Hand-over note, battery pack plant, after Tuesday's visit

The customer paints prismatic battery cells, and dents, runs and scratches are found only at pack assembly. They need an inline laser inspection cell that checks each cell's top and four sides while the line runs. It must find defects from 1 mm across and 0.05 mm deep.

**What it joins**
- The cells measure 148 x 27 x 96 mm, weigh 0.9 kg and stand upright, long side along the line.
- They arrive every 278 mm at 230 mm/s, on narrow belts 798 mm above the floor. The line's belt ends reach 33 mm past their pulleys' axes.
- Rated load on our stretch is 16 kg.
- The screen is a 27 inch one with VESA 100 holes.
- The supply is 230 V single phase, 500 W at most.

**Room**
- At most 5 m along the line, 1.8 m deep with the operator's place, and 2.5 m high.
- At least 1 m of open line before the enclosure and 1.5 m after it, for lifting cells off by hand.
- At most 600 kg. They move machines on a pallet truck with forks 1,500 mm long and 85 mm high.

**Use**
- Two shifts in a dry hall at 15 to 35 °C. One fitter looks after it with hand tools.
- People work beside it without goggles, so it must be laser class 1 outside (EN 60825-1). Electrics follow EN 60204-1.
- Visitors and the operator want to watch the cells being measured from the front and the left.
- A stop must be within reach at the screen and at both ends.
- Screen height should adjust by at least 150 mm.

**Business**
We expect 20 a year, each to order. Parts and labour should stay under €45,000.

We build as any special-machine firm does: turning, printing, welding, milling up to whole frames, sheet metal and assembly in house. Mouldings, castings, circuit boards, extrusions, forgings and surface treatment come from suppliers nearby.

## Design

## What the line's spacing allows

A cell passes every 278 / 230 = 1.2 s, with 278 - 148 = 130 mm of free air before the next. Stopping, turning or lifting each one in that time would take fast, costly handling, so the cells keep moving and the optics stand still.

The ends are the hard faces: they point along the line. A sensor square to an end would stand on the track. One looking diagonally reaches it through the gap. At 30° to the belt, light crossing a 27 mm wide end uses 27 / tan 30° = 47 mm of the 130.

| Choice | Taken | Rejected, and why |
|---|---|---|
| Views | Four diagonal heads and one above | Square side heads miss both ends |
| Heads | Our own, one housing for all five | Finished profile sensors at perhaps €7,000 each would take €35,000 of €45,000 |
| Transport | One belt right through | Three belts need two more drives and two more crossings |
| Frame | Welded tube, seats milled afterwards | Bolted profile may shift on the truck and put milled seats out of line |
| Head settings | By hand, clamped | Motors cost money and are needed only at set-up |

Each diagonal head sees one broad face and one end.

## Resolving 0.05 mm

In each head laser and camera sit 184 mm apart and meet at 29°. The camera's window is 184 / sin 29° = 380 mm from the meeting point and the lens seat 50 mm further back. With a 12 mm lens and 5.5 µm pixels, one pixel covers about 430 / 12 x 0.0055 = 0.2 mm. A 1 mm defect spans five.

Depth is harder: 0.2 / sin 29° = 0.4 mm a pixel, so 0.05 mm asks for an eighth of a pixel. The imager leans 3° to keep the whole plane of light sharp.

The five lines cross the track within about 175 mm, and several often fall on one cell, so the heads must light in turn. A 5,000-line encoder on the drive shaft gives 20,000 counts in 150 mm of belt. A profile every 25 counts is 0.19 mm; each head gets five counts, about 160 µs.

The low heads' axes are at 927 mm, above the cells. Their lasers dip 12° with a 20° fan, so even the highest ray falls by 2° and ends on steel below the windows' 945 mm sill.

## A belt that also measures

The belt is a 44 mm wide toothed one, so encoder and cells cannot drift apart through slip at the pulley. It runs over 4,450 mm between axes and holds about 16 cells, 14.4 kg.

- **Pull:** (16 + 1.4) kg x 9.81 x 0.4 = 68 N of friction; I allow 80 N.
- **Torque:** 80 N x 23.9 mm = 1.9 N m at the pulley. A 0.64 N m servo through 20:1 at 94% gives 12 N m. The coupling bears 15 and the gearhead 30. The drive trips at 5 N m, 210 N at the belt.
- **Speed:** 92 rpm at the pulley, 1,840 at the motor, which is rated 3,000.
- **Bearings:** 6002 at both ends of each shaft, the rear one located and the front one free to float.

The beam needs a belt channel, a return chamber, a cable chamber and a T-slot over 4,384 mm. An extrusion gives all four in one piece at that length. Three brackets in the cabinet and a stand near each end carry it.

Folded noses reach 33 mm past the pulley axes. Against the line's own 33 mm a cell bridges 66 mm, less than half its length.

## One plane for belt and optics

Twelve pads and three conveyor brackets are welded on 2 mm too high, then milled in one set-up of the frame. Two 20 mm aluminium decks lie on the pads, each located by a dowel in a hole and one in a slot.

Each low head stands on a pedestal that slides ±15 mm and turns ±10°. The top head hangs from a braced post and arm of 90 x 70 x 3 tube. About 4 kg at 571 mm bends post and arm by some 0.07 mm even without the brace (0.016 in the arm, 0.056 in the post, I = 0.72 x 10⁶ mm⁴). That sag is constant and is calibrated out. The head's height is set by a jack screw, so it cannot drop when its clamps are slack.

## Light in, view out

A full-height front left post would stand in the view. I end it at 945 mm and close the corner with 6 mm laser-filter acrylic, OD 4 at 405 nm: 5 mW becomes 0.5 µW.

That leaves the upper door little to hang on. Hinged on the right, it would open between the cabinet and the screen. So it hangs on the short post by one 12 mm steel pin, with knuckles 151 mm apart. At 20 kg and 0.64 m the pull on each is 196 x 0.64 / 0.151 = 830 N. Welded tubes stiffen the door; its twist under a pull at the handle has still to be worked out. A coded switch on this door cuts drive torque and laser supply.

No key bypasses that switch, not even for aligning. Lasers burning in the open doorway would need a screen round door and fitter, since people beside it wear no goggles. The door swings out 1,190 mm from its pin, so cabinet and screen would take 664 + 608 + 1,190 = 2,462 mm of depth against 1,800. The open door reaches as far by itself, but a screen would have to stand there through the whole set-up. Instead the fitter sets a head with the lasers off, shuts the door and reads the laser line on the monitor, until it lies right.

## How each family is made

At 20 a year nothing here pays for a mould or a casting pattern.

| Family | Material | Process | What it asks |
|---|---|---|---|
| Frame, door tubes, sensor post | S235 | Sawn, welded, powder coated | Few sections; rivet nuts in thin walls |
| Covers, walls, doors | DC01, 1.5 mm | Laser, press brake, powder | Plain bends |
| Electrical plate, mains cover, shelf | Galvanised steel | Laser, press brake | No paint, so earths well |
| Decks, head housings, end plates | 6061 | Milled or routed, anodised | Precise seats cut together |
| Windows | Filter acrylic | Laser, one bent hot, drilled | Drilled holes, so edges don't craze |
| Beam | 6063 | Extrusion, sawn | One section throughout |
| Shafts | C45 | Turned, ground seats | Steps from both ends |
| Wear strips, cell guides | HDPE | Sawn; milled | One screw a strip, free to grow |

Motor, gearhead, bearings, belt, lasers, lenses, imagers, the lower doors' hinges and most electrics are bought.

## Cables, heat and access

The panel's mains parts sit under one screwed cover in the base. Motor and encoder cables run in trunking behind the beam, and each stand's stop cable inside the beam. The upper head's pair goes down through arm and post. The monitor's cables hang in a loop for its travel.

Computer, 24 V loads and belt make about 150 + 108 + 18 = 276 W. The 60 m³/h fan then warms its air by 276 / (0.34 x 60) = 14 K.

The order is: weld, mill and coat the frame; build the heads; load the decks and set them in; slide in the wired electrical plate; close the walls; pass the beam through; fit drive, idler and belt, which is spliced in place; hang the doors. For service, the doors open 110° and a 1,060 x 460 mm rear hatch gives access to the rear heads' clamps.

## Verdict on each target

| Target | Verdict |
|---|---|
| Top and four sides | All are lit and seen; the steep view of the ends is to be tested |
| Defects 1 mm, 0.05 mm deep | To be tested, depth above all |
| 230 mm/s, 278 mm pitch, 16 kg | Met: 80 N needed, trip at 210 N |
| Belt at 798 mm | Met; feet give 25 up, 50 down |
| 5 x 1.8 x 2.5 m | Met with the doors shut: 4.52 x 1.57 x 2.16 m, or 2.19 with feet fully out; depth missed while they swing open: 2.46 m at the upper door, 664 + 613 + 595 = 1,872 mm at the lower ones. Before release the buyer must allow that swing, or the doors be split into leaves of at most 1,800 - 664 - 613 = 523 mm. The 1.57 m ends at the keyboard tray; whether the 1.8 m must also hold a standing operator is to be asked |
| Open line 1 m and 1.5 m | Met: 1.1 and 1.7 m, though the first 0.4 m after the exit lies behind the keyboard tray and is reached from the rear |
| 600 kg | About 500 kg estimated; to be weighed |
| Truck forks 85 mm | Met for height with the feet as drawn: lowest screw heads at 91.5 mm; a cabinet set lower must first be screwed up again. Met for length: 1,500 mm reaches right under the 1,240 mm deep cabinet; lifting with both stands hanging on the beam is to be tested |
| 500 W | Met: 150 + 108 / 0.9 + 80 = 350 W; the drive's 80 W is 5 N m x 9.6 rad/s at 60% efficiency |
| 35 °C hall | To be tested: about 49 °C air at the outlet |
| Class 1 outside | To be tested at ports and joints, with the lower doors and the hatch open too; the lasers are off whenever the upper door is open, also for aligning |
| EN 60204-1 | To be tested: earthing and stop circuit |
| View from front and left | Met for the cells, looking down over the sill; the filter hides the violet lines |
| Stops | Met: one by the screen, one on each stand |
| Screen | Met: VESA 100, 200 mm of travel |
| Two shifts, hand tools | Wear to be tested; missed for a new belt, whose splice needs a portable press. Before release the belt must get a joint that closes with hand tools; its strength at 15 N m / 23.9 mm = 630 N, which a jam can reach before the drive trips, plus the belt's pretension, and its smooth run over the pulleys have to be tested |
| €45,000 | Not costed: parts and hours must be added up before release; own heads, one drive, shared tube and hand settings serve it |

The model still has the belt splice that needs a press, and the doors that swing out past 1.8 m.

Weak spots, which I accept but for the first:
- Cameras see the ends 59° from square at two heads and 74° at the other two. This one stays open: if the test misses defects there, the heads' places and aims on the decks must change.
- The motor is about six times stronger than running needs.
- The upper door hangs from its lowest fifth.
- About 88 m of beam a year is a small order for an extruder.
- Aligning a head takes several rounds of opening and shutting the upper door.

design.py (build123d, millimetres) builds the pieces and their assembly, and ends with product, the parts list, where each made piece names the folder of its shop programs. Its other words: bodies: what moves as one, the first standing still; joins: how the copies of a body hold; joints: a tree, each at 0 in the pose drawn; stops: copies that meet at the end of a range; loops: pins that close a linkage; couples: gears, screws, belts and cables; cables: drawn only; order: each copy with the way it comes from, and how far; show: about six seconds of the product at work; yearly: how many are made in a year; spec: the ratings, loads, sizes and flows of such a product; drives: what moves each axis; tools: tool points with their payload. Part 1 of 6:

FILE: design.py
"""Inline laser inspection cell for prismatic battery cells: cabinet, belt conveyor, five laser heads, operator station.

x runs along the belt toward the outfeed, y from front to back, z up. The origin is on the floor under the cabinet's middle.
"""

from math import atan2, cos, degrees, radians, sin, tan

from build123d import *


PX, NX, PY, NY, PZ, NZ = (Vector(v) for v in ((1, 0, 0), (-1, 0, 0), (0, 1, 0), (0, -1, 0), (0, 0, 1), (0, 0, -1)))
BOTH = (-1, 1)
UPRIGHT = (Align.CENTER, Align.CENTER, Align.MIN)

# ---------------------------------------------------------------- Threads and standard parts
PITCH = {2.5: 0.45, 3: 0.5, 4: 0.7, 5: 0.8, 6: 1, 8: 1.25, 10: 1.5, 16: 2}  # ISO 261
CLEAR = {2.5: 2.9, 3: 3.4, 4: 4.5, 5: 5.5, 6: 6.6, 8: 9, 10: 11}  # ISO 273, medium
CAP_HEAD = {2.5: (4.5, 2), 3: (5.5, 2.5), 4: (7, 3), 5: (8.5, 4), 6: (10, 5), 8: (13, 6), 10: (16, 8)}  # ISO 4762: head, key
BUTTON_HEAD = {4: (7.6, 2.2, 2.5), 5: (9.5, 2.75, 3), 6: (10.5, 3.3, 4)}  # ISO 7380: head, height, key
FLAT_HEAD = {3: (6.72, 2), 4: (8.96, 2.5), 5: (11.2, 3)}  # ISO 10642: head, key
WASHER = {6: (6.4, 12, 1.6), 8: (8.4, 16, 1.6)}  # ISO 7089
WIDE_WASHER, NYLON_WASHER = (6.4, 18, 1.6), (8.4, 16, 1.6)  # ISO 7093 M6, and nylon M8
CLINCH_HOLE = 5.4  # self-clinching nut M4
STUD_D, STUD_L, STUD_HOLE, NUT_ACCESS = 5, 16, 7, 18  # flush studs M5, their holes in the frame, and the socket's way to their nuts
LOOSE_M5 = 6.5  # M5 screws across a bend
RIVET_HOLE, RIVET_L = {4: 6, 5: 7, 6: 9}, {4: 10, 5: 11.5, 6: 14.5}  # blind rivet nuts in the tubes' walls

# ---------------------------------------------------------------- Cabinet
WIDTH, DEPTH, HEIGHT, FLOOR_GAP = 1400, 1240, 1880, 100
SKIN, BEND_R = 1.5, 1.5
FOLD = SKIN + BEND_R
HEAVY = 3  # sheet for brackets and the tray, bent to a radius of its thickness
SEAM = 0.5
SIDE_X, SIDE_Y, FRAME_TOP = WIDTH / 2, DEPTH / 2, HEIGHT - SKIN
POST_W, POST_D, POST_WALL = 90, 70, 3  # one tube for the posts, the top rails and the sensor post
POST_X, POST_Y = SIDE_X - SKIN - POST_W / 2, SIDE_Y - SKIN - POST_D / 2
BAY_X, BAY_Y = POST_X - POST_W / 2, POST_Y - POST_D / 2  # inner faces of the posts
TOP_RAIL_Z, WALL_TOP = FRAME_TOP - POST_D / 2, FRAME_TOP - POST_D - SEAM
CORNERS = [(-1, -1), (1, -1), (-1, 1), (1, 1)]
CAP_T, FOOT_PLATE_T, VENT_D = 3, 16, 4

# The open corner is shut with laser-filter acrylic, which laps behind the steel
FILTER_GRADE = "cast laser-filter acrylic, OD 4 or more at 405 nm, EN 12254"
SILL_Z, WINDOW_X, WINDOW_Y = 945, 420, 317
KNEE_Y, KNEE_Z = 150, 1170
PANE, PANE_LAP, PANE_GAP, PANE_HOLE, PANE_STUD_L = 6, 30, 3, 10, 20
SLEEVE_D, SLEEVE_L, SLEEVE_FLANGE, SLEEVE_T, CUSHION_T = 7, 7.6, 18, 1, 2  # each nut bears on a sleeve, whose flange squeezes a rubber washer by a fifth
PANE_TOP = FRAME_TOP - PANE
RIB_T, RIB_H, RIB_Y = 10, 60, -494  # a clear rib carries the roof window's free edge
SIDE_PANE_STUDS = [(y, SILL_Z - PANE_LAP / 2) for y in (-500, -290, -80, 130)] + [(WINDOW_Y + PANE_LAP / 2, z) for z in (1230, 1495, 1760)]
ROOF_PANE_STUDS = [(WINDOW_X + PANE_LAP / 2, y) for y in (-460, -80, 300)] + [(x, WINDOW_Y + PANE_LAP / 2) for x in (-560, -230, 100)]
DOOR_PANE_STUDS = [(x, SILL_Z - PANE_LAP / 2) for x in (-520, -210, 100)] + [(WINDOW_X + PANE_LAP / 2, z) for z in (960, 1395, 1830)]

# Base frame
RAIL, RAIL_WALL, LONG_RAIL_D, LONG_RAIL_WALL = 60, 4, 40, 3
LOW_Z, HIGH_Z = 128, 668  # the lower rails stand 2 below doors and walls, so that a truck's forks meet the frame
LONG_RAIL_Y = BAY_Y + LONG_RAIL_D / 2
CROSS_X = [k * (BAY_X + RAIL / 2) for k in (-1, 0, 1)]
MULLION_L, UPRIGHT_Y = HIGH_Z - LOW_Z - RAIL, -100
PAN_SCREW_X, PAN_SCREW_Y = (-480, 480), (-400, 400)
PAN_SCREWS = [(x, s * LONG_RAIL_Y) for s in BOTH for x in PAN_SCREW_X] + [(x, y) for x in CROSS_X for y in PAN_SCREW_Y]

# Walls and covers are fastened from inside
WALL_FLANGE, WALL_SCREW_IN, STIFFENER_L, SHORT_ANGLE_TOP = 28, 16, 1030, 910
WALL_GAP, SHIM = 2, (22, 16)  # a wall is so much narrower each side than its welded bay, and is shimmed at each screw
WALL_X, WALL_Y = BAY_X - WALL_GAP, BAY_Y - WALL_GAP
WALL_SCREW_Z, SHORT_SCREW_Z = (220, 600, 954, 1308, 1688), (220, 505, 790)
COVER_STUD_Z, COVER_STUD_IN = (310, 838, 1680), 8
TRIM_STUD_Y = {1: (-420, 0, 420), -1: (370, 500)}
ROOF_SCREW_Y = (-400, 40, 480)
REAR_RAIL_Y, FRONT_STUB_Y = SIDE_Y - SKIN - POST_W / 2, -(BAY_Y + LONG_RAIL_D - POST_W / 2)
ROOF_STUD_X, STUB_STUD_X = (-450, 0, 450), 480
ROOF_RAIL_STUDS = [(x, REAR_RAIL_Y) for x in ROOF_STUD_X] + [(STUB_STUD_X, FRONT_STUB_Y)]
WALL_EARTH_IN, WALL_EARTH_Z, POST_EARTH_IN, EARTH_FLANGE = 60, 260, 50, 14

# A hatch in the rear wall gives the way to the rear heads' clamps and the cables
HATCH, HATCH_Z, HATCH_LAP = (1060, 460), 410, 30
HATCH_SCREWS = [(i * (HATCH[0] - HATCH_LAP) / 4, HATCH_Z + j * (HATCH[1] - HATCH_LAP) / 2) for i in range(-2, 3) for j in BOTH]
HATCH_HANDLES = [(s * 230, HATCH_Z + 40) for s in BOTH]
HATCH_PINS = [(s * 3 * (HATCH[0] - HATCH_LAP) / 8, HATCH_Z + (HATCH[1] - HATCH_LAP) / 2) for s in BOTH]  # it hangs on these with its screws out

# Feet
FOOT_D, FOOT_DISC_D, FOOT_PAD_H, FOOT_DISC_H, FOOT_M, FOOT_TOP, FOOT_TRAVEL, LOCK_NUT_H = 90, 78, 20, 12, 16, 145, 50, 8

# Doors
DOOR_GAP, DOOR_T, DOOR_SEAM_Z, DOOR_SWING = 3, 22, 755, 110
DOOR_X = BAY_X - DOOR_GAP
PIVOT_IN, PIVOT_BACK, HINGE_FREE = 12, 7, 120  # the lower doors' concealed hinges: the pin from the post's side and from the front
HINGE_X, HINGE_Y, HINGE_Z = BAY_X - PIVOT_IN, -SIDE_Y + PIVOT_BACK, (180, 600)
HINGE_H, HINGE_LEAF, HINGE_HOLES, HINGE_STUD_OUT, HINGE_SCREW_BACK = 40, 4, 22, 30, 36
HANDLE_PITCH, HANDLE_OUT, HANDLE_D = 120, 34, 18
LOWER_HANDLE, UPPER_HANDLE = (56, 624), (495, 1185)
CATCH_X, UPPER_CATCH, CATCH_D, CATCH_STUD, CATCH_LUG = 130, (582, 1270), 20, 15, (45, 8, 40)  # the upper door stops between its handle and its switch
CATCH_L = SIDE_Y - SKIN - BAY_Y - LONG_RAIL_D
STILE_W, STILE_D, STILE_WALL, LOWER_STILE_X, UPPER_STILE_X, UPPER_STILE_TOP = 50, 20, 2, 175, 535, 1810  # tubes behind the doors' skins
DOOR_EARTH_OUT, DOOR_EARTH_BACK, DOOR_EARTH_UP, DOOR_EARTH_Z = 60, 50, 40, (400, 845)

# The upper door weighs 20 kg and hangs on one steel pin: two lugs on its rail, between two bushed knuckles on the short post
PIN_IN, PIN_BACK, PIN_D, UPPER_GAP = 24, 12, 12, 4
PIN_X, PIN_Y, UPPER_DOOR_X = PIN_IN - BAY_X, PIN_BACK - SIDE_Y, UPPER_GAP - BAY_X
KNUCKLE_T, KNUCKLE_R, KNUCKLE_NECK, KNUCKLE_WRAP, BUSH_D, BUSH_FLANGE = 16, 10, 25, 46, 14, 1
DOOR_RAIL, DOOR_RAIL_Z, LUG_L = (100, 30), 845, 132
LUG_Z = (DOOR_RAIL_Z - DOOR_RAIL[0] / 2 - KNUCKLE_T, DOOR_RAIL_Z + DOOR_RAIL[0] / 2)
KNUCKLE_Z = (LUG_Z[0] - BUSH_FLANGE - KNUCKLE_T, LUG_Z[1] + KNUCKLE_T + 2 * BUSH_FLANGE)
PIN_L = KNUCKLE_Z[1] + KNUCKLE_T - KNUCKLE_Z[0]

# A pin in a rubber bush steadies the top corner of the door's window, and carries none of its weight
PIVOT_BLOCK_L, PIVOT_BLOCK_D, PIVOT_BLOCK_H, PIVOT_PIN_D, PIVOT_PIN_L, PIVOT_HOLE, PIVOT_BUSH = 50, 24, 50, 6, 45, 6.2, (7, 12, 20)
PIVOT_SEAT_T, PIVOT_SEAT_W, PIVOT_SEAT_D, PIVOT_SEAT_WING = 20, 40, 60, 75
DOOR_PANE_TOP = PANE_TOP - PANE_GAP
PIVOT_BLOCK_TOP, PIVOT_CLIP_UNDER = DOOR_PANE_TOP - PIVOT_SEAT_T, PANE + PIVOT_SEAT_T + 1.2

# A slotted stay stops each open door. Its two pins are given from the door's axis, along the door and inward
STAY_ON_DOOR, STAY_ON_FRAME = Vector(100, 4.5), Vector(300, 44.5)
STAY_W, STAY_PIN_D, STAY_PLAY, STAY_SHOULDER, STAY_UP = 18, 8, 0.2, 5, NYLON_WASHER[2] + 0.2
STAY_REACH = (STAY_ON_FRAME - STAY_ON_DOOR.rotate(Axis.Z, -DOOR_SWING)).length
STAY_BLOCK, STAY_BLOCK_HOLES = (60, 24, 17.4), (-20, 20)
SEAL_W, SEAL_L, SEAL_T = 24, 440, 15
SWITCH_Z, SWITCH_Y, SWITCH_HOLES, ACTUATOR_X = 1400, -575, 60, 585

# Buttons and signal tower on the front right post
BUTTON_Z, BUTTON_HOLE, BUTTON_ACCESS, BUTTON_D, BUTTON_DEEP = (1224, 1132, 1040), 22.3, 36, 30, 40  # IEC 60947-5-1, 22 mm
TOWER_D, TIER_H, TOWER_POLE, TOWER_BASE_T, TOWER_PCD, TOWER_BORE = 52, 47, 92, 8, 38, 12
TOWER_HOLES = [(TOWER_PCD / 2 * cos(radians(a)), TOWER_PCD / 2 * sin(radians(a))) for a in (30, 150, 270)]
POST_EXIT_X, POST_EXIT_Z, POST_EXIT_D = 645, 614, 40  # the cables leave the post

# ---------------------------------------------------------------- Conveyor
BELT_Z, BEAM, BEAM_R, BEAM_WALL = 798, 90, 24, 4
BEAM_Z, BEAM_FOOT = BELT_Z - BEAM / 2, BELT_Z - BEAM
IDLER_X, DRIVE_X, BEAM_SHORT = -1800, 2650, 33
BEAM_FROM, BEAM_TO = IDLER_X + BEAM_SHORT, DRIVE_X - BEAM_SHORT
BELT_W, BELT_BACK, BELT_PITCH, TOOTH_H, TOOTH_TIP, TOOTH_ROOT = 44, 2, 5, 1.2, 1.8, 2.65  # ISO 17396 T5, with a grip cover of 1
TEETH, PULLEY_D, PULLEY_W, GROOVE_H, GROOVE_FLOOR, GROOVE_TOP = 30, 46.9, 46, 2, 1.9, 3.3  # the cover stretches by 6.6 % on them
PULLEY_Z = BELT_Z - BELT_BACK - PULLEY_D / 2
HUB_D, HUB_L = 30, 12
TRACK_W, STRIP_W, STRIP_T, STRIP_SCREW_X = 46, 50, 5, IDLER_X + 70
STRIP_Z = BELT_Z - BELT_BACK - TOOTH_H - STRIP_T
RETURN_W, BRIDGE = 55, 10  # chamber of the returning belt; ribs that take the end plates' screws
RETURN_Z = PULLEY_Z - PULLEY_D / 2 - BELT_BACK - 0.3 - STRIP_T  # its floor, on which a second strip carries the belt
RETURN_SCREW_X, RETURN_ACCESS = IDLER_X + DRIVE_X - STRIP_SCREW_X, 10
SLOT_MOUTH, SLOT_LIP, SLOT_W, SLOT_H, T_NUT_PITCH = 8.4, 3, 16.4, 8.5, 90  # T-slot for M8
BEAM_EXIT_X, BEAM_EXIT_D, BEAM_EXIT_WALL, BEAM_EARTH_X = 450, 22, SLOT_LIP + SLOT_H + BEAM_WALL, 530
PORT_W, PORT_GAP, PORT_TOP = 50, 3, {-1: 910, 1: 940}
BRACKET_L, BRACKET_W, BRACKET_T = 114, 60, 10
STAND_X, STAND_BASE_L, STAND_BASE_W, STAND_TOP_W, STAND_FOOT_Y, STAND_DRAIN = (-1670, 2500), 80, 240, 80, 95, 20  # a stand under each end
STOP_BOX, STOP_BOX_Z, STOP_BOX_LUG, STOP_BOX_HOLES = (68, 68, 55), 620, 4, (-42, 42)  # an emergency stop on each stand
BEAM_HOLE_X = (STAND_X[0] + 90, BEAM_EXIT_X, STAND_X[1] - 130)
TRUNK, TRUNK_FROM, TRUNK_TO, TRUNK_PLAY, TRUNK_SCREW_X = (40, 30), 790, 2330, 8, (840, 1320, 1800, 2280)  # the drive's cables lie in trunking behind the beam
END_T, END_NOSE, END_TAIL, END_TOP, END_R = 15, 30, 160, 28, 6
END_Y = BEAM / 2 + END_T
END_SCREW_X, END_DOWEL_X, TENSION_TRAVEL = (80, 112), (48, 144), 16  # the dowels keep a shaft's two bearings in line
BEARING_BORE, BEARING_D, BEARING_W, BEARING_SHOULDER, SHOULDER_D = 15, 32, 9, 3, 27  # 6002-2RS
BEARING_SEAT = BEARING_BORE + 0.005  # ground to k5
DRAW_THREAD = 12  # M5 in a shaft's front end: a screw draws the front bearing on, so that no force goes through the rear one
BEARING_FLOAT = 0.5  # the front bearings are free by so much each way
BEARING_Y = {1: BEAM / 2 + BEARING_SHOULDER, -1: BEAM / 2 + BEARING_SHOULDER - BEARING_FLOAT}
CLIP_D, CLIP_T, CLIP_GROOVE = 14.3, 1, 1.1  # DIN 471, 15 mm
SHAFT_D, SHAFT_PLAY = 18, 0.02
KEY, KEY_L, KEY_DEEP, KEYWAY_TO = 6, 28, 3.5, 11.8  # DIN 6885 A
DRIVE_END_D, DRIVE_END_Y, ENCODER_BORE, ENCODER_END_Y, FLAT_DEEP, FLAT_L = 14, 86, 12, 108, 1, 10
BELL_D, BELL_L, BELL_BORE, SPIGOT_BORE, BEARING_CAP_T = 64, 65, 36, 26, 8
GEAR_Y, GEAR_L, GEAR_PILOT, GEAR_PCD, PILOT_H, GEAR_RATIO = END_Y + BELL_L, 90, 40, 52, 3, 20  # size 60 planetary gearhead, B14 face
MOTOR_Y, MOTOR_W, MOTOR_L, MOTOR_PILOT, MOTOR_PCD, MOTOR_FLANGE = GEAR_Y + GEAR_L, 60, 95, 50, 70, 7  # 60 mm servo flange
GEAR_HOLES, MOTOR_HOLES = ([(pcd / 2 * cos(radians(a)), pcd / 2 * sin(radians(a))) for a in range(45, 360, 90)] for pcd in (GEAR_PCD, MOTOR_PCD))
CLAMP_HUB_D, CLAMP_HUB_L, CLAMP_HUB_Y, CLAMP_SCREW_AT = 32, 12, MOTOR_Y - 18, (11, MOTOR_Y - 12, 5)
COUPLING_Y, COUPLING_L, COUPLING_D, COUPLING_SCREW_Y = 68, 42, 32, (75, 103)
ENCODER_D, ENCODER_L, ENCODER_LUGS, ENCODER_LUG_T, ENCODER_SCREW_Y = 50, 40, [(-32, -12), (-32, 12)], 2, 104
JACK_X, JACK_L, JACK_H, JACK_UP, JACK_HOLES, JACK_SCREW_L = 175, 32, 40, 13, (8, 24), 60
GUIDE_T, GUIDE_GAP, GUIDE_LEAD, GUIDE_FLARE, GUIDE_SCREW_X = 15, 29, 30, 6, (50, 120)
NIP_TOP, NIP_LIP, NIP_W, NIP_UNDER, NIP_SCREW_Z = BELT_Z - PULLEY_Z - 1, 16.6, 78, 46, (0, -48)
GROMMET_D, GROMMET_WALL, GROMMET_BARB = 26, 2, 0.4
TUNNEL_W, TUNNEL_FOOT, ENTRY_TUNNEL_L, ENTRY_TUNNEL_X, ENTRY_TUNNEL_TOP = 170, 25, 40, -670, 913
EXIT_TUNNEL_L, EXIT_TUNNEL_TOP, EXIT_TUNNEL_H, EXIT_TUNNEL_STUDS, EXIT_STUD_UP = 250, 955, 160, (-50, 50), 11
TUNNEL_SCREW_Y = TUNNEL_W / 2 + TUNNEL_FOOT - 10
CELL_L, CELL_T, CELL_H, CELL_R, CELL_PITCH, FIRST_CELL_X, CELLS = 148, 27, 96, 5, 278, -1396, 14
BELT_SPEED = 230  # mm/s
EYE_X, EYE_Y, EYE_Z, EYE_D, EYE_W, EYE_FOOT, EYE_SCREWS = (-590, 580), -80, 845, 18, 40, 35, [(-10, -22), (10, -22)]  # entry and exit sensors
EYE_GROMMET_Y = -160

# ---------------------------------------------------------------- Deck and sensor post
DECK_Z, DECK_T, DECK_GAP, DECK_FRONT = 755, 20, 2.5, -590
DECK_UNDER = DECK_Z - DECK_T
PAD_D, PAD_H, PAD_Y = 40, DECK_UNDER - HIGH_Z - RAIL / 2, (115, 490)  # pads between frame and decks
FACING = 2  # pads and conveyor brackets are welded on so much too high, and milled in one set-up of the frame
PILOT_D, PILOT_L, PILOT_OFF, PILOT_SLOT = 6, 24, 14, 10  # dowels of decks and end plates: a hole takes one and a slot the other
PILOT_SLOT_W = PILOT_D + 2 * SHAFT_PLAY
DECK_BORE_D, DECK_BORE_H, PAD_THREAD = 18, 10.5, 23
MAST_X, MAST_Y, ARM_TOP, ARM_TIP, BRACE_REACH = -18, 571, 1450, -32, 240
ARM_Z, ARM_UNDER = ARM_TOP - POST_D / 2, ARM_TOP - POST_D
SOLE_L, SOLE_W, MAST_SOLE_T, PEDESTAL_SOLE_T = 110, 90, 8, 6
MAST_SCREWS, MAST_DOWELS, MAST_BORE = [(x, y) for x in (-28, 28) for y in (-18, 18)], [(-28, 0), (28, 0)], 30
DOWEL_D, DOWEL_DEEP, ARM_GROMMET_Y = 8, 14, 170  # the dowels stand over blind holes, so that none can drop out
DOWEL_SLACK = 1  # of the post's and the optics' two dowels one stands in a slot, so much longer than it is thick

# ---------------------------------------------------------------- Laser head: x along its back, y toward the work, z toward the lid
HEAD_L, HEAD_T, LASER_DEEP, CAMERA_DEEP, HEAD_R = 312, 62, 110, 153, 4
HEAD_KNEE_X, HEAD_KNEE_R, HEAD_SLOPE, HEAD_CORNER = -6, 12, 22, (16, 10)
LID_T, HEAD_FLOOR, HEAD_WALL, HEAD_BACK, ROOM_R = 4, 10, 12, 30, 9
FLOOR_Z, LID_Z = HEAD_FLOOR - HEAD_T / 2, HEAD_T / 2 - LID_T
RECESS, RECESS_CHEEK, RECESS_R, BACK_PLATE_T = 14, 6, 4.5, 2
PILLAR_D, PILLARS = 8, [(94 * (k - 1.5), 6) for k in range(4)]
LID_SCREWS = [(-151, 85), (-100, 105), (-20, 105), (55, 129), (125, 148), (151, 60), (120, 20), (0, 20), (-100, 20)]
CORD_D, CORD_GROOVE, CORD_DEEP, CORD_OUT = 1.5, 2, 1.15, 2.8  # the lid's O-ring, so far outside the room
MOUNT_HOLES = [(x, z) for x in (-28, 28) for z in (-15, 15)]
SOCKET_X, SOCKET_Z, SOCKET_M, PLUG_END = 94, (-12, 12), 16, -34  # M12 sockets on M16 x 1.5, one A-coded and one X-coded but drawn alike

# Laser, camera and boards inside the head
LASER_X, LASER_D, LASER_Y, LASER_L, LASER_FLAT = -124, 16, 46, 50, 7.5
LASER_DIP = 12  # a low head's 20 degree fan lights the cell, which lies 5 to 20 degrees under it, and ends on steel below the windows' sill
LASER_CLAMP, LASER_CLAMP_Y, LASER_CLAMP_HOLES, LASER_CLAMP_DOWELS = (34, 20, 35), 72, (-12.5, 12.5), [(-12.5, -6), (12.5, 6)]
CAMERA_X, CAMERA_ANGLE, SCHEIMPFLUG, LENS_SEAT = 60, 29, 3, 50
DIE = (14, 16)  # its 2048 pixels lie along the laser line: behind 12 mm they see 24 degrees each way, and a cell's foot lies 18 under a low head's axis
CAMERA_Y = LASER_DEEP + (CAMERA_X - HEAD_KNEE_X) * tan(radians(HEAD_SLOPE))
LASER_GLASS, CAMERA_GLASS, GLASS_T, GLASS_LAP, GLASS_R = (16, 34), (42, 36), 2, 4, 3.5
C_MOUNT, C_PITCH, C_FLANGE, DIE_UP = 25.4, 25.4 / 32, 17.5, 1  # C-mount: 1-32 UN, and flange to image; the die over its board
LENS_MOUNT, LENS_MOUNT_HOLES, IMAGER_HOLES = (48, C_FLANGE + DIE_UP, 40), [(-19.5, -7), (19.5, -7)], [(-13, -13), (13, 13)]
LENS_MOUNT_DOWELS, OPTIC_DOWEL_D, OPTIC_DOWEL_L = [(-19.5, -13), (19.5, -13)], 3, 8
OPTIC_DOWEL_DEEP = OPTIC_DOWEL_L / 2 + 1.5
BOARD_T, SPACER_H = 1.6, 5
HEAD_BOARD, HEAD_BOARD_AT, HEAD_BOARD_HOLES = (68, 60), (-68, 65), [(x, y) for x in (-29.5, 29.5) for y in (-25.5, 25.5)]
HEAD_BOARD_PLUGS = {"line": (0, -23), "laser": (-28, 0), "module": (28, 0)}
FPGA, FPGA_AT, FPGA_HOLES, FPGA_BASE = (64, 56), (6, 65), [(-27, -23), (27, 23)], 4

# The adapter between a head and its mount
ADAPTER, ADAPTER_BORE = (82, 14, 50), 5.5
ADAPTER_Y = RECESS - BACK_PLATE_T - ADAPTER[1]

# Low heads: the pedestal's x and y, the way that it aims, and whether the lid is up
STATIONS = [(-454, -370, 30, 1), (348, -474, 135, -1), (-248, 474, -45, -1), (370, 370, 210, 1)]
PEDESTAL_H, PEDESTAL_WEB, PEDESTAL_BORE = 203, 15, 10
STATION_GROMMET = (94, 47)
STANDOFF_TRAVEL, YAW_TRAVEL, YAW_R, YAW_SLOT = 15, 10, 24, 7  # settings under the deck
ADJUSTER, ADJUSTER_BOSS, ADJUSTER_R, ADJUSTER_PLAY = (100, 70, 10), (70, 30, 10), 6.5, 0.2

# Top head
TOP_HEAD_X, TOP_HEAD_Z, TOP_HEAD_TILT = -47, 1366, 6
CROSS_TRAVEL, LIFT_TRAVEL, TILT_TRAVEL = 15, 30, 3  # settings inside the arm
SET_T = 10
TILT_X, TILT_W, TILT_TOP, TILT_PIVOT_Y, TILT_R, TILT_HOLES, TILT_BORE = 14, 28, -68, -24, 32, (5, 23), 6.1
LIFT_W, LIFT_H, LIFT_UNDER, LIFT_SCREW_X, LIFT_SCREW_Z = 72, 62, ARM_UNDER + 1, (12, 27), 1399
SLIDE, SLIDE_Y, SLIDE_SCREWS = (76, 125, 52), 1.5 * SET_T, [(-20, 62), (20, 112)]
ARM_WINDOW, ARM_WINDOW_Y = (74, 62), 5
TONGUE_PLAY, SLIDE_TONGUE, SLIDE_TONGUE_Y, LIFT_TONGUE, LIFT_TONGUE_X = 0.06, (12, 80, 2.5), 95, (8, 4), -30  # tongues guide both slides
LIFT_JACK_M, LIFT_JACK_X, LIFT_JACK_L, LIFT_JACK_THREAD, KEY_SLOT = 5, -4, 55, 12, 7  # the head hangs on a jack screw, which a key reaches through a slot on top
LIP, JACK_NUT_H, JACK_NUT_PLAY = (14, 9.5, 10), 2.5, 0.1  # the screw turns in a lip of the slide block, between its head and a locked nut
LIFT_NOTCH_Z = ARM_UNDER + POST_WALL + SLIDE[2] - LIP[2] - 4

# ---------------------------------------------------------------- Operator station
TRACK, TRACK_FROM, TRACK_TO, TRACK_BACK, TRACK_SCREW_Z, TRACK_CAP_T = (38, 60), 1005, 1560, 8, (1085, 1500), 8
MONITOR, MONITOR_X, MONITOR_Y, MONITOR_Z, BEZEL = (622, 14, 350), 1034, -660, 1330, 18
STALK, STALK_WALL, STALK_Z, STALK_TRAVEL, LEAD_X = 30, 3, 1295, 100, 920
CARRIAGE, T_NUT_L = (8, 56, 130), 22
STALK_FROM = SIDE_X + TRACK[0] + CARRIAGE[0]
VESA, VESA_PLATE, VESA_T = 100, 120, 4  # VESA MIS-D 100
VESA_Y = -POST_Y - STALK / 2 - VESA_T
VESA_HOLES = [(x * VESA / 2, z * VESA / 2) for x in BOTH for z in BOTH]
NECK_FROM, NECK_TO, TRAY_ARM_TIP = 975, 1355, -858
TRAY_X, TRAY_Y, TRAY_Z, TRAY_SLOPE, TRAY, TRAY_LIP, TRAY_SKIRT = 815, -715, 1040, 7, (570, 190), 16, 28
CHEEK_T, CHEEK_Y = 3, (-850, -740)
KEYBOARD, KEYBOARD_AT, KEYBOARD_SCREW_X, KEY_PITCH, KEY_ROWS = (440, 170, 14), (225, -98), (-150, 150), 19, 6
MOUSE, MOUSE_AT = (64, 110, 36), (510, -75)

# ---------------------------------------------------------------- Electrics in the base
PANEL, PANEL_Z, PANEL_T, PANEL_FLANGE, PANEL_FLANGE_X = (1330, 410), 390, 2, 30, 604
PANEL_Y = UPRIGHT_Y - LONG_RAIL_D / 2 - PANEL_T
PANEL_SCREW_Z = (230, 550)
DUCT, DUCT_L, DUCT_UP, DUCT_WALL, DUCT_PITCH, DUCT_SLOT, DUCT_SCREW_X = 60, 1190, 170, 2, 25, 14, (-487.5, 12.5, 487.5)
DIN_W, DIN_H, DIN_FROM, DIN_TO, DIN_SCREW_X = 35, 7.5, -320, 490, (-312, 82, 482)  # EN 60715 TH35
UNITS = {  # x, width, height, depth
    "mains": (450, 40, 60, 60), "supply breaker": (400, 18, 85, 72), "drive breaker": (375, 18, 85, 72), "computer breaker": (350, 18, 85, 72),
    "supply": (275, 62, 125, 115), "24 V": (200, 62, 60, 60), "relay": (125, 68, 100, 115), "controller": (0, 130, 100, 75),
    "switch": (-200, 210, 100, 60), "drive": (550, 62, 150, 140),
}
DRIVE_SCREW_UP, EARTH_STUD = 83, (450, -80)
HOOD_FROM, HOOD_TO, HOOD_W, HOOD_Z, HOOD_SLOT = 78, 594, 282, 150, (6, 70)  # a screwed cover over the safety relay and all that carries 230 V
HOOD_SPACERS = [(x, s * 115) for x in (165, 500) for s in BOTH]
SPLITTER, SPLITTER_X, SPLITTER_HOLES = (200, 80), -475, [(x, y) for x in (-94, 0, 94) for y in (-12, 12)]
SPLITTER_PLUGS = {**{f"head {k + 1}": (DUCT_PITCH * (k - 3), 31) for k in range(5)}, "encoder": (75, 31),
                  "24 V": (-75, -31), "laser": (-25, -31), "trigger": (50, -31)}
SHELF_Y, SHELF_W, SHELF_LIP, SHELF_SCREW_Y = -365, 260, 20, (-455, -275)
COMPUTER, COMPUTER_X, COMPUTER_HOLES = (300, 200, 90), -325, [(x, y) for x in (-160, 160) for y in (-75, 75)]
FAN, FAN_CUT, FAN_AT, OUTLET_AT = 150, 116, (-240, 400), (-380, 500)  # air enters before the plate and leaves behind it
FAN_HOLES = [(x * 66, y * 66) for x in BOTH for y in BOTH]
INLET_AT, ISOLATOR_AT, LINE_PORT_AT = (-380, 300), (-380, 610), (250, 560)
MONITOR_ENTRY_AT, DRIVE_ENTRY_AT = (-465, 520), (BEAM / 2 + TRUNK[1] / 2, 520)  # split entries, whose cut-outs pass moulded plugs
FITTING, FITTING_CUT, FITTING_DEEP, FITTING_HOLES = 76, 50, 60, [(-31, -31), (31, 31)]


# ================================================================ Features that many pieces share
def seat(point, up, across=None):
    """The place of a piece whose own z points along up."""
    return Plane(point, x_dir=across, z_dir=up).location


def block(x, y, z, mode=Mode.ADD):
    """A box between two values on each axis."""
    with Locations(tuple(sum(v) / 2 for v in (x, y, z))):
        Box(*(abs(b - a) for a, b in (x, y, z)), mode=mode)


def boss(points, way, d, length, mode=Mode.ADD):
    with Locations(*(seat(p, way) for p in points)):
        Cylinder(d / 2, length, align=UPRIGHT, mode=mode)


def drill(points, way, d, depth):
    boss(points, way, d, depth, Mode.SUBTRACT)


def tap(points, way, d, depth):
    """Blind tapped holes; the tap drill goes two pitches further."""
    drill(points, way, d, depth)
    drill(points, way, round(d - PITCH[d] + 0.001, 1), depth + 2 * PITCH[d])


def countersink(points, way, d, depth):
    head = FLAT_HEAD[d][0]
    drill(points, way, CLEAR[d], depth)
    with Locations(*(seat(p, way) for p in points)):
        Cone(head / 2, CLEAR[d] / 2, (head - CLEAR[d]) / 2, align=UPRIGHT, mode=Mode.SUBTRACT)


def prism(plane, points, amount, radius=0, mode=Mode.ADD):
    """An outline through those points, extruded along the plane's normal."""
    with BuildSketch(plane) as outline:
        Polygon(*points, align=None)
        if radius:
            fillet(outline.vertices(), radius)
    extrude(outline.sketch, amount, dir=plane.z_dir, mode=mode)


def slab(plane, size, amount, radius=0, at=(0, 0), mode=Mode.ADD):
    """A rectangle with round corners, extruded along the plane's normal."""
    with BuildSketch(plane) as outline:
        with Locations(at):
            RectangleRounded(*size, radius) if radius else Rectangle(*size)
    extrude(outline.sketch, amount, dir=plane.z_dir, mode=mode)


def hexagon(plane, flats, amount, mode=Mode.ADD):
    with BuildSketch(plane) as outline:
        RegularPolygon(flats / 2, 6, major_radius=False)
    extrude(outline.sketch, amount, mode=mode)


def turned(points, axis=Axis.Z):
    """A solid of revolution through (radius, length) points, about z or y."""
    with BuildSketch(Plane.XZ if axis == Axis.Z else Plane.XY) as half:
        Polygon(*points, align=None)
    revolve(half.sketch, axis)


def tube(plane, size, wall, length):
    """EN 10219 hollow section."""
    with BuildSketch(plane) as section:
        RectangleRounded(*size, 2 * wall)
        RectangleRounded(size[0] - 2 * wall, size[1] - 2 * wall, wall, mode=Mode.SUBTRACT)
    extrude(section.sketch, length)


def flange(start, end, out, up, height, t=SKIN, r=BEND_R):
    """A square bend and its leg along the edge start to end of a sheet's outer face; height counts from that face."""
    plane = Plane(start, x_dir=out, z_dir=out.cross(up))
    with BuildSketch(plane) as section:
        with BuildLine():
            RadiusArc((0, 0), (r + t, r + t), -(r + t))
            Polyline((r + t, r + t), (r + t, height), (r, height), (r, r + t))
            RadiusArc((r, r + t), (0, t), r)
            Line((0, t), (0, 0))
        make_face()
    run = Vector(end) - Vector(start)
    extrude(section.sketch, run.length, dir=run.normalized())


def arc_slots(plane, centre, radius, angles, travel, width, amount):
    """Slots about a pivot whose ends stop an M6 screw after travel degrees each way."""
    sweep = travel - degrees((width - 6) / 2 / radius)
    with BuildSketch(plane) as slots:
        for angle in angles:
            SlotArc(Edge.make_circle(radius, start_angle=angle - sweep, end_angle=angle + sweep).moved(Location(centre)), width)
    extrude(slots.sketch, amount, dir=plane.z_dir, mode=Mode.SUBTRACT)


def slots(plane, points, travel, angle, amount, width=CLEAR[6]):
    """Straight slots whose ends stop an M6 screw after that travel."""
    with BuildSketch(plane) as outline:
        with Locations(*points):
            SlotOverall(travel + 6, width, rotation=angle)
    extrude(outline.sketch, amount, dir=plane.z_dir, mode=Mode.SUBTRACT)


def dowel_seats(plane, points, d, depth):
    """A hole takes the first of two dowels, and a slot that points at it the second."""
    hole, slot = (Vector(p) for p in points)
    drill([plane.from_local_coords(hole)], plane.z_dir, d + SHAFT_PLAY, depth)
    with BuildSketch(plane) as outline:
        with Locations(slot):
            SlotOverall(d + DOWEL_SLACK, d + 2 * SHAFT_PLAY, rotation=degrees(atan2(slot.Y - hole.Y, slot.X - hole.X)))
    extrude(outline.sketch, depth, dir=plane.z_dir, mode=Mode.SUBTRACT)


# ================================================================ Standard parts
def shank(d, length, top):
    return [(0, -length), (0.4 * d, -length), (d / 2, 0.1 * d - length), (d / 2, top)]


def make_cap_screw(d, length):
    head, key = CAP_HEAD[d]
    with BuildPart() as screw:
        turned([*shank(d, length, 0), (head / 2, 0), (head / 2, 0.9 * d), (head / 2 - 0.1 * d, d), (0, d)])
        hexagon(Plane.XY.offset(d), key, -0.55 * d, Mode.SUBTRACT)
    return screw.part


def make_button_screw(d, length):
    head, height, key = BUTTON_HEAD[d]
    with BuildPart() as screw:
        turned([*shank(d, length, 0), (head / 2, 0), (head / 2, 0.15 * height), (0.43 * head, 0.5 * height), (0.65 * key, height), (0, height)])
        hexagon(Plane.XY.offset(height), key, -0.6 * height, Mode.SUBTRACT)
    return screw.part


def make_flat_screw(d, length):
    head, key = FLAT_HEAD[d]
    with BuildPart() as screw:
        turned([*shank(d, length, (d - head) / 2), (head / 2, 0), (0, 0)])
        hexagon(Plane.XY, key, -0.4 * d, Mode.SUBTRACT)
    return screw.part


def make_set_screw(d, length):
    with BuildPart() as screw:
        turned([*shank(d, length, 0), (0, 0)])
        hexagon(Plane.XY, d / 2, -0.45 * d, Mode.SUBTRACT)
    return screw.part


def make_jack_screw():
    with BuildPart() as screw:
        turned([*shank(6, JACK_SCREW_L, 0), (0, 0)])
        hexagon(Plane.XY, 10, 4)
    return screw.part


def make_nut(d, flats, height):
    with BuildPart() as nut:
        hexagon(Plane.XY, flats, height)
        Hole(d / 2)
    return nut.part


def make_flange_nut(height):
    with BuildPart() as nut:
        boss([(0, 0, 0)], PZ, 11.8, 1)
        hexagon(Plane.XY, 8, height)
        Hole(STUD_D / 2)
    return nut.part


def make_rivet_nut(d, wall):
    """As set, with its bulge behind the wall. Its thin flush head is left out"""
    r, end = RIVET_HOLE[d] / 2, -RIVET_L[d]
    with BuildPart() as nut:
        turned([(d / 2, 0), (d / 2, end), (r, end), (r, -wall - 1.2), (r + 1, -wall - 1), (r + 1, -wall), (r, -wall), (r, 0)])
    return nut.part


def make_ring(bore, d, height):
    """Washers, spacers, ring nuts and the rings of a bearing."""
    with BuildPart() as ring:
        Cylinder(d / 2, height, align=UPRIGHT)
        Hole(bore / 2)
    return ring.part


def make_stud(length=STUD_L):
    with BuildPart() as stud:
        turned([(0, 0), (STUD_D / 2, 0), (STUD_D / 2, length - 0.6), (STUD_D / 2 - 0.6, length), (0, length)])
    return stud.part


def make_weld_stud():
    with BuildPart() as stud:
        turned([(0, 0), (EARTH_FLANGE / 2, 0), (EARTH_FLANGE / 2, 1), (STUD_D / 2, 1), (STUD_D / 2, STUD_L - 0.6), (STUD_D / 2 - 0.6, STUD_L), (0, STUD_L)])
    return stud.part


def make_flanged_bush(bore, d, length, flange_d, flange_t):
    """The origin is under its flange."""
    with BuildPart() as bush:
        turned([(bore / 2, -length), (d / 2, -length), (d / 2, 0), (flange_d / 2, 0), (flange_d / 2, flange_t), (bore / 2, flange_t)])
    return bush.part


def make_shoulder_screw():
    """The origin is under its shoulder."""
    r = (STAY_PIN_D - 0.03) / 2
    with BuildPart() as screw:
        turned([*shank(6, 11, 0), (r, 0), (r, STAY_SHOULDER), (6.5, STAY_SHOULDER), (6.5, STAY_SHOULDER + 5.5), (0, STAY_SHOULDER + 5.5)])
        hexagon(Plane.XY.offset(STAY_SHOULDER + 5.5), 4, -3.3, Mode.SUBTRACT)
    return screw.part


def make_e_clip():
    with BuildPart() as clip:
        Cylinder(5.5, 0.7, align=UPRIGHT)
        Hole(2.5)
        block((0, 6), (-2.05, 2.05), (0, 0.7), Mode.SUBTRACT)
    return clip.part


def make_shim():
    """Its slot opens toward -x."""
    with BuildPart() as shim:
        slab(Plane.XY, SHIM, WALL_GAP, 2, ((SHIM[0] - SHIM[1]) / 2, 0))
        slab(Plane.XY, (SHIM[0] + CLEAR[5], CLEAR[5]), WALL_GAP, 2.7, (-SHIM[0] / 2, 0), Mode.SUBTRACT)
    return shim.part


def make_clinch_nut():
    with BuildPart() as nut:
        turned([(2, -0.9), (CLINCH_HOLE / 2, -0.9), (CLINCH_HOLE / 2, 0), (3.95, 0), (3.95, 2), (2, 2)])
    return nut.part


def make_dowel(d, length):
    with BuildPart() as dowel:
        Cylinder(d / 2, length, align=UPRIGHT)
        chamfer(dowel.edges().filter_by(GeomType.CIRCLE), 0.1 * d)
    return dowel.part


def make_t_nut():
    with BuildPart() as nut:
        slab(Plane.XY, (T_NUT_L, SLOT_W - 1), 7, 2)
        Hole(4)
    return nut.part


def grommet_half(d, wall):
    """Bore, tip, barb, neck and flange. The barb snaps behind a wall of that thickness."""
    r, barb, tip = d / 2, -wall - 0.2, -wall - 2.5
    return [(r - GROMMET_WALL, tip), (r - 0.5, tip), (r + GROMMET_BARB, barb), (r - 0.2, barb), (r - 0.2, 0), (r + 3, 0), (r + 3, 2), (r - GROMMET_WALL, 2)]


def make_grommet(d, wall):
    with BuildPart() as grommet:
        turned(grommet_half(d, wall))
    return grommet.part


def make_deck_bush():
    return make_grommet(GROMMET_D, DECK_T)


def make_beam_bush():
    return make_grommet(BEAM_EXIT_D, BEAM_EXIT_WALL)


def make_hole_plug(d):
    """Its ribs are drawn as fitted; free, they are 0.6 larger than the hole"""
    r = d / 2 - 0.4
    ribs = [point for z in (0, -3, -6) for point in ((r + 0.5, z), (r + 0.5, z - 0.8), (r, z - 1.2), (r, z - 3))]
    with BuildPart() as plug:
        turned([(0, 0), *ribs, (r - 1.2, -9), (r - 1.2, -1.5), (0, -1.5)])
    return plug.part


def make_tube_plug(size, wall):
    """Its ribs are drawn as fitted; free, they are 1.5 larger than the bore"""
    with BuildPart() as plug:
        slab(Plane.XY, size, 3, 2 * wall)
        slab(Plane.XY, [v - 2 * wall - 0.6 for v in size], -6, wall)
        for z in (-2, -4.5):
            slab(Plane.XY.offset(z), [v - 2 * wall + 0.2 for v in size], -0.8, wall + 0.1)
        slab(Plane.XY, [v - 2 * wall - 4 for v in size], -6, 1, mode=Mode.SUBTRACT)
    return plug.part


# ================================================================ Welded frame
def post_top(sx, sy):
    return SILL_Z - CAP_T if (sx, sy) == CORNERS[0] else FRAME_TOP - BEND_R


def wall_screw_heights(sx, sy):
    return SHORT_SCREW_Z if (sx, sy) == CORNERS[0] else WALL_SCREW_Z


def cover_stud_heights(sx, sy):
    return [z for z in COVER_STUD_Z if z < post_top(sx, sy)]


def corner_post(sx, sy):
    """The origin is on the floor under the post's axis."""
    foot, x, y = FLOOR_GAP + FOOT_PLATE_T, sx * POST_W / 2, sy * POST_D / 2
    screw_in = WALL_SCREW_IN - SKIN
    with BuildPart() as post:
        tube(Plane.XY.offset(foot), (POST_W, POST_D), POST_WALL, post_top(sx, sy) - foot)
        drill([(x - sx * screw_in, -y, z) for z in wall_screw_heights(sx, sy)], sy * PY, RIVET_HOLE[5], POST_WALL)
        drill([(x, -sy * COVER_STUD_IN, z) for z in cover_stud_heights(sx, sy)], sx * NX, STUD_HOLE, POST_WALL)
        drill([(-x, -sy * COVER_STUD_IN, z) for z in cover_stud_heights(sx, sy)], sx * PX, NUT_ACCESS, POST_WALL)
        if sy > 0:
            drill([(-x, y - screw_in, z) for z in WALL_SCREW_Z], sx * PX, RIVET_HOLE[5], POST_WALL)
        else:
            drill([(-x, HINGE_Y + HINGE_SCREW_BACK + POST_Y, z + s * HINGE_HOLES / 2) for z in HINGE_Z for s in BOTH], sx * PX, RIVET_HOLE[5], POST_WALL)
        if (sx, sy) == CORNERS[1]:
            drill([(0, y, z) for z in BUTTON_Z], PY, BUTTON_HOLE, POST_WALL)
            drill([(0, -y, z) for z in BUTTON_Z], NY, BUTTON_ACCESS, POST_WALL)
            drill([(POST_EXIT_X - POST_X, -y, POST_EXIT_Z)], NY, POST_EXIT_D, POST_WALL)
            drill([(x, 0, z) for z in TRACK_SCREW_Z], NX, CLEAR[8], POST_WALL)
            drill([(-x, 0, z) for z in TRACK_SCREW_Z], PX, NUT_ACCESS, POST_WALL)
            drill([(-x, SWITCH_Y + POST_Y, SWITCH_Z + s * SWITCH_HOLES / 2) for s in BOTH], PX, RIVET_HOLE[4], POST_WALL)
            drill([(-x, SWITCH_Y + POST_Y, SWITCH_Z)], PX, TOWER_BORE, POST_WALL)
    return post.part


def make_front_left_post():
    return corner_post(*CORNERS[0])


def make_front_right_post():
    return corner_post(*CORNERS[1])


def make_rear_left_post():
    return corner_post(*CORNERS[2])


def make_rear_right_post():
    return corner_post(*CORNERS[3])


def make_foot_plate():
    with BuildPart() as plate:
        slab(Plane.XY, (POST_W, POST_D), FOOT_PLATE_T, 2 * POST_WALL)
        Hole(FOOT_M / 2)
    return plate.part


def make_tube_cap():
    with BuildPart() as cap:
        slab(Plane.XY, (POST_W, POST_D), CAP_T, 2 * POST_WALL)
    return cap.part


def make_lower_long_rail():
    with BuildPart() as rail:
        tube(Plane.YZ.offset(-BAY_X), (LONG_RAIL_D, RAIL), LONG_RAIL_WALL, 2 * BAY_X)
        drill([(x, 0, -RAIL / 2) for x in PAN_SCREW_X], PZ, RIVET_HOLE[5], LONG_RAIL_WALL)
        drill([(s * (HINGE_X - STAY_ON_FRAME.X), 0, RAIL / 2) for s in BOTH], NZ, RIVET_HOLE[6], LONG_RAIL_WALL)
    return rail.part


def make_upper_long_rail():
    with BuildPart() as rail:
        tube(Plane.YZ.offset(-BAY_X), (LONG_RAIL_D, RAIL), LONG_RAIL_WALL, 2 * BAY_X)
        drill([(s * CATCH_X, -LONG_RAIL_D / 2, 0) for s in BOTH], PY, RIVET_HOLE[6], LONG_RAIL_WALL)
    return rail.part


def make_lower_cross_rail():
    with BuildPart() as rail:
        tube(Plane.XZ.offset(-BAY_Y), (RAIL, RAIL), RAIL_WALL, 2 * BAY_Y)
        drill([(0, y, -RAIL / 2) for y in PAN_SCREW_Y], PZ, RIVET_HOLE[5], RAIL_WALL)
        drill([(0, y, RAIL / 2) for y in SHELF_SCREW_Y], NZ, RIVET_HOLE[5], RAIL_WALL)
    return rail.part


def make_upper_cross_rail():
    with BuildPart() as rail:
        tube(Plane.XZ.offset(-BAY_Y), (RAIL, RAIL), RAIL_WALL, 2 * BAY_Y)
        drill([(0, 0, -RAIL / 2)], PZ, VENT_D, RAIL_WALL)
    return rail.part


def make_upright():
    """Two carry the electrical plate; two prop the long rails, and their holes only vent them."""
    foot = LOW_Z + RAIL / 2
    with BuildPart() as upright:
        tube(Plane.XY, (RAIL, LONG_RAIL_D), LONG_RAIL_WALL, MULLION_L)
        drill([(0, -LONG_RAIL_D / 2, z - foot) for z in PANEL_SCREW_Z], PY, RIVET_HOLE[6], LONG_RAIL_WALL)
    return upright.part


def deck_pad(dowel):
    with BuildPart() as pad:
        Cylinder(PAD_D / 2, PAD_H, align=UPRIGHT)
        tap([(0, 0, PAD_H)], NZ, 10, PAD_THREAD)
        if dowel:
            drill([(0, PILOT_OFF, PAD_H)], NZ, PILOT_D, PILOT_L / 2 + 2)
    return pad.part


def make_deck_pad():
    return deck_pad(False)


def make_locating_pad():
    return deck_pad(True)


def stud_holes(points):
    """In a top rail: each stud's hole above, and the way to its nut below."""
    drill([(x, y, POST_D / 2) for x, y in points], NZ, STUD_HOLE, POST_WALL)
    drill([(x, y, -POST_D / 2) for x, y in points], PZ, NUT_ACCESS, POST_WALL)


def make_rear_top_rail():
    with BuildPart() as rail:
        tube(Plane.YZ.offset(-BAY_X), (POST_W, POST_D), POST_WALL, 2 * BAY_X)
        stud_holes([(x, 0) for x in ROOF_STUD_X])
    return rail.part


def make_right_top_rail():
    with BuildPart() as rail:
        tube(Plane.XZ.offset(-BAY_Y), (POST_W, POST_D), POST_WALL, 2 * BAY_Y)
        stud_holes([(0, y) for y in TRIM_STUD_Y[1]])
        drill([(-POST_W / 2, y, HEIGHT - WALL_SCREW_IN - TOP_RAIL_Z) for y in ROOF_SCREW_Y], PX, RIVET_HOLE[5], POST_WALL)
    return rail.part


def make_left_top_rail():
    with BuildPart() as rail:
        tube(Plane.XZ.offset(-BAY_Y), (POST_W, POST_D), POST_WALL, BAY_Y - WINDOW_Y - CAP_T)
        stud_holes([(0, y) for y in TRIM_STUD_Y[-1]])
    return rail.part


def make_front_top_rail():
    with BuildPart() as rail:
        tube(Plane.YZ.offset(WINDOW_X + CAP_T), (POST_W, POST_D), POST_WALL, BAY_X - WINDOW_X - CAP_T)
        stud_holes([(STUB_STUD_X, 0)])
    return rail.part


def make_foot_stem():
    top = FOOT_PAD_H + FOOT_DISC_H
    with BuildPart() as stem:
        turned([(0, FOOT_PAD_H), (FOOT_DISC_D / 2, FOOT_PAD_H), (FOOT_DISC_D / 2, FOOT_PAD_H + 3), (14, top - 2), (FOOT_M / 2, top + 4),
                (FOOT_M / 2, FOOT_TOP - 1.5), (FOOT_M / 2 - 1.5, FOOT_TOP), (0, FOOT_TOP)])
        hexagon(Plane.XY.offset(top - 3), 17, 10)
    return stem.part


def make_foot_pad():
    with BuildPart() as pad:
        Cylinder(FOOT_D / 2, FOOT_PAD_H, align=UPRIGHT)
        fillet(pad.edges().filter_by(GeomType.CIRCLE), 3)
    return pad.part

# ================================================================ Skin: each panel has its origin on its outer face
def post_cover(sx, sy):
    """A violet angle over the post's two outer faces; the origin is on the floor under its corner."""
    top = SILL_Z if (sx, sy) == CORNERS[0] else HEIGHT
    side_top = min(top, WALL_TOP)
    with BuildPart() as cover:
        block((-sx * FOLD, -sx * (POST_W + SKIN)), (0, -sy * SKIN), (FLOOR_GAP, top))
        flange((-sx * FOLD, 0, FLOOR_GAP), (-sx * FOLD, 0, side_top), sx * PX, sy * NY, POST_D + SKIN - SEAM)
        middle = sy * (POST_Y - SIDE_Y)
        drill([(0, middle - sy * COVER_STUD_IN, z) for z in cover_stud_heights(sx, sy)], sx * NX, STUD_D, SKIN)
        if (sx, sy) == CORNERS[1]:
            drill([(POST_X - SIDE_X, 0, z) for z in BUTTON_Z], PY, BUTTON_HOLE, SKIN)
            drill([(0, middle, z) for z in TRACK_SCREW_Z], NX, CLEAR[8], SKIN)
    return cover.part


def make_front_left_cover():
    return post_cover(*CORNERS[0])


def make_front_right_cover():
    return post_cover(*CORNERS[1])


def make_rear_left_cover():
    return post_cover(*CORNERS[2])


def make_rear_right_cover():
    return post_cover(*CORNERS[3])


def roof_trim(sx):
    rear = SIDE_Y - SKIN - SEAM
    front, middle = -rear if sx > 0 else WINDOW_Y, sx * (POST_X - SIDE_X)
    with BuildPart() as trim:
        block((-sx * FOLD, -sx * (POST_W + SKIN)), (front, rear), (-SKIN, 0))
        flange((-sx * FOLD, front, 0), (-sx * FOLD, rear, 0), sx * PX, NZ, POST_D + SKIN)
        drill([(middle, y, 0) for y in TRIM_STUD_Y[sx]], NZ, STUD_D, SKIN)
        if sx > 0:
            drill([(middle, -POST_Y, 0)], NZ, TOWER_BORE, SKIN)
            drill([(middle + x, y - POST_Y, 0) for x, y in TOWER_HOLES], NZ, CLINCH_HOLE, SKIN)
    return trim.part


def make_left_trim():
    return roof_trim(-1)


def make_right_trim():
    return roof_trim(1)


def port(sx):
    """The way of beam and cells through a side wall."""
    with BuildSketch(Plane.YZ) as opening:
        with Locations((0, BEAM_Z)):
            RectangleRounded(BEAM + 2 * PORT_GAP, BEAM + 2 * PORT_GAP, BEAM_R + PORT_GAP)
        with Locations((0, (BEAM_Z + PORT_TOP[sx]) / 2)):
            RectangleRounded(PORT_W, PORT_TOP[sx] - BEAM_Z, 3)
    extrude(opening.sketch, -sx * SKIN, mode=Mode.SUBTRACT)


def make_left_wall():
    with BuildPart() as wall:
        prism(Plane.YZ, [(-WALL_Y, FLOOR_GAP), (WALL_Y, FLOOR_GAP), (WALL_Y, WALL_TOP), (WINDOW_Y, WALL_TOP), (WINDOW_Y, KNEE_Z), (KNEE_Y, SILL_Z), (-WALL_Y, SILL_Z)], SKIN)
        port(-1)
        drill([(0, y, z) for y, z in [*SIDE_PANE_STUDS, (BAY_Y - WALL_EARTH_IN, WALL_EARTH_Z)]], PX, STUD_D, SKIN)
    return wall.part


def make_right_wall():
    with BuildPart() as wall:
        block((-SKIN, 0), (-WALL_Y, WALL_Y), (FLOOR_GAP, WALL_TOP))
        port(1)
        drill([(0, WALL_EARTH_IN - BAY_Y, WALL_EARTH_Z)], NX, STUD_D, SKIN)
        drill([(0, y, EXIT_TUNNEL_TOP + EXIT_STUD_UP) for y in EXIT_TUNNEL_STUDS], NX, LOOSE_M5, SKIN)
        fittings = (INLET_AT, ISOLATOR_AT, LINE_PORT_AT, MONITOR_ENTRY_AT, DRIVE_ENTRY_AT)
        for (y, z), cut, holes in ((FAN_AT, FAN_CUT, FAN_HOLES), *((at, FITTING_CUT, FITTING_HOLES) for at in fittings)):
            slab(Plane.YZ, (cut, cut), -SKIN, 2, (y, z), Mode.SUBTRACT)
            drill([(0, y + a, z + b) for a, b in holes], NX, CLEAR[4], SKIN)
    return wall.part


def make_rear_wall():
    with BuildPart() as wall:
        block((-WALL_X, WALL_X), (-SKIN, 0), (FLOOR_GAP, WALL_TOP))
        slab(Plane.XZ, [v - 2 * HATCH_LAP for v in HATCH], SKIN, 10, (0, HATCH_Z), Mode.SUBTRACT)
        drill([(x, 0, z) for x, z in HATCH_SCREWS], NY, CLINCH_HOLE, SKIN)
        drill([(x, 0, z) for x, z in [*HATCH_PINS, (BAY_X - WALL_EARTH_IN, WALL_EARTH_Z)]], NY, STUD_D, SKIN)
    return wall.part


def make_rear_hatch():
    with BuildPart() as hatch:
        slab(Plane.XZ, HATCH, SKIN, 6, (0, HATCH_Z))
        slab(Plane.XZ, (FAN_CUT, FAN_CUT), SKIN, 2, OUTLET_AT, Mode.SUBTRACT)
        drill([(OUTLET_AT[0] + a, 0, OUTLET_AT[1] + b) for a, b in FAN_HOLES], NY, CLEAR[4], SKIN)
        drill([(x, 0, z) for x, z in HATCH_SCREWS + HATCH_PINS], NY, CLEAR[5], SKIN)
        drill([(x, 0, z) for handle in HATCH_HANDLES for x, z in handle_holes(*handle)], NY, CLEAR[6], SKIN)
    return hatch.part


def edge_angle(start, end, screws=()):
    """It is spot-welded behind a wall's edge; y points along the wall to its middle and z away from it"""
    half, leg = (end - start) / 2, WALL_FLANGE - SKIN
    with BuildPart() as angle:
        block((-half, half), (FOLD, leg), (0, SKIN))
        flange((-half, FOLD, 0), (half, FOLD, 0), NY, PZ, leg)
        for screw in screws:
            drill([(screw - start - half, 0, WALL_SCREW_IN - SKIN)], PY, LOOSE_M5, SKIN)
    return angle.part


def make_wall_stiffener():
    return edge_angle(0, STIFFENER_L)


def make_wall_angle():
    return edge_angle(FLOOR_GAP, WALL_TOP, WALL_SCREW_Z)


def make_short_wall_angle():
    return edge_angle(FLOOR_GAP, SHORT_ANGLE_TOP, SHORT_SCREW_Z)


def make_roof():
    right, left, front = BAY_X - FOLD, SEAM - BAY_X, DOOR_T + 2 - SIDE_Y
    with BuildPart() as roof:
        prism(Plane.XY, [(WINDOW_X, front), (right, front), (right, SIDE_Y), (left, SIDE_Y), (left, WINDOW_Y), (WINDOW_X, WINDOW_Y)], -SKIN)
        flange((right, FRONT_STUB_Y + POST_W / 2 + 8, 0), (right, REAR_RAIL_Y - POST_W / 2 - 8, 0), PX, NZ, WALL_FLANGE)
        drill([(BAY_X, y, -WALL_SCREW_IN) for y in ROOF_SCREW_Y], NX, LOOSE_M5, SKIN)
        drill([(x, y, 0) for x, y in ROOF_PANE_STUDS + ROOF_RAIL_STUDS], NZ, STUD_D, SKIN)
    return roof.part


def make_floor_pan():
    x, y, notch_x, notch_y = BAY_X + RAIL - 2, BAY_Y + LONG_RAIL_D - 2, BAY_X - 6, BAY_Y - 14
    quarter = [(x, notch_y), (notch_x, notch_y), (notch_x, y)]
    outline = [(sx * a, sy * b) for sx, sy in ((1, 1), (-1, 1), (-1, -1), (1, -1)) for a, b in quarter[::sx * sy]]
    with BuildPart() as pan:
        prism(Plane.XY, outline, SKIN, 3)
        drill([(a, b, 0) for a, b in PAN_SCREWS], PZ, LOOSE_M5, SKIN)
    return pan.part
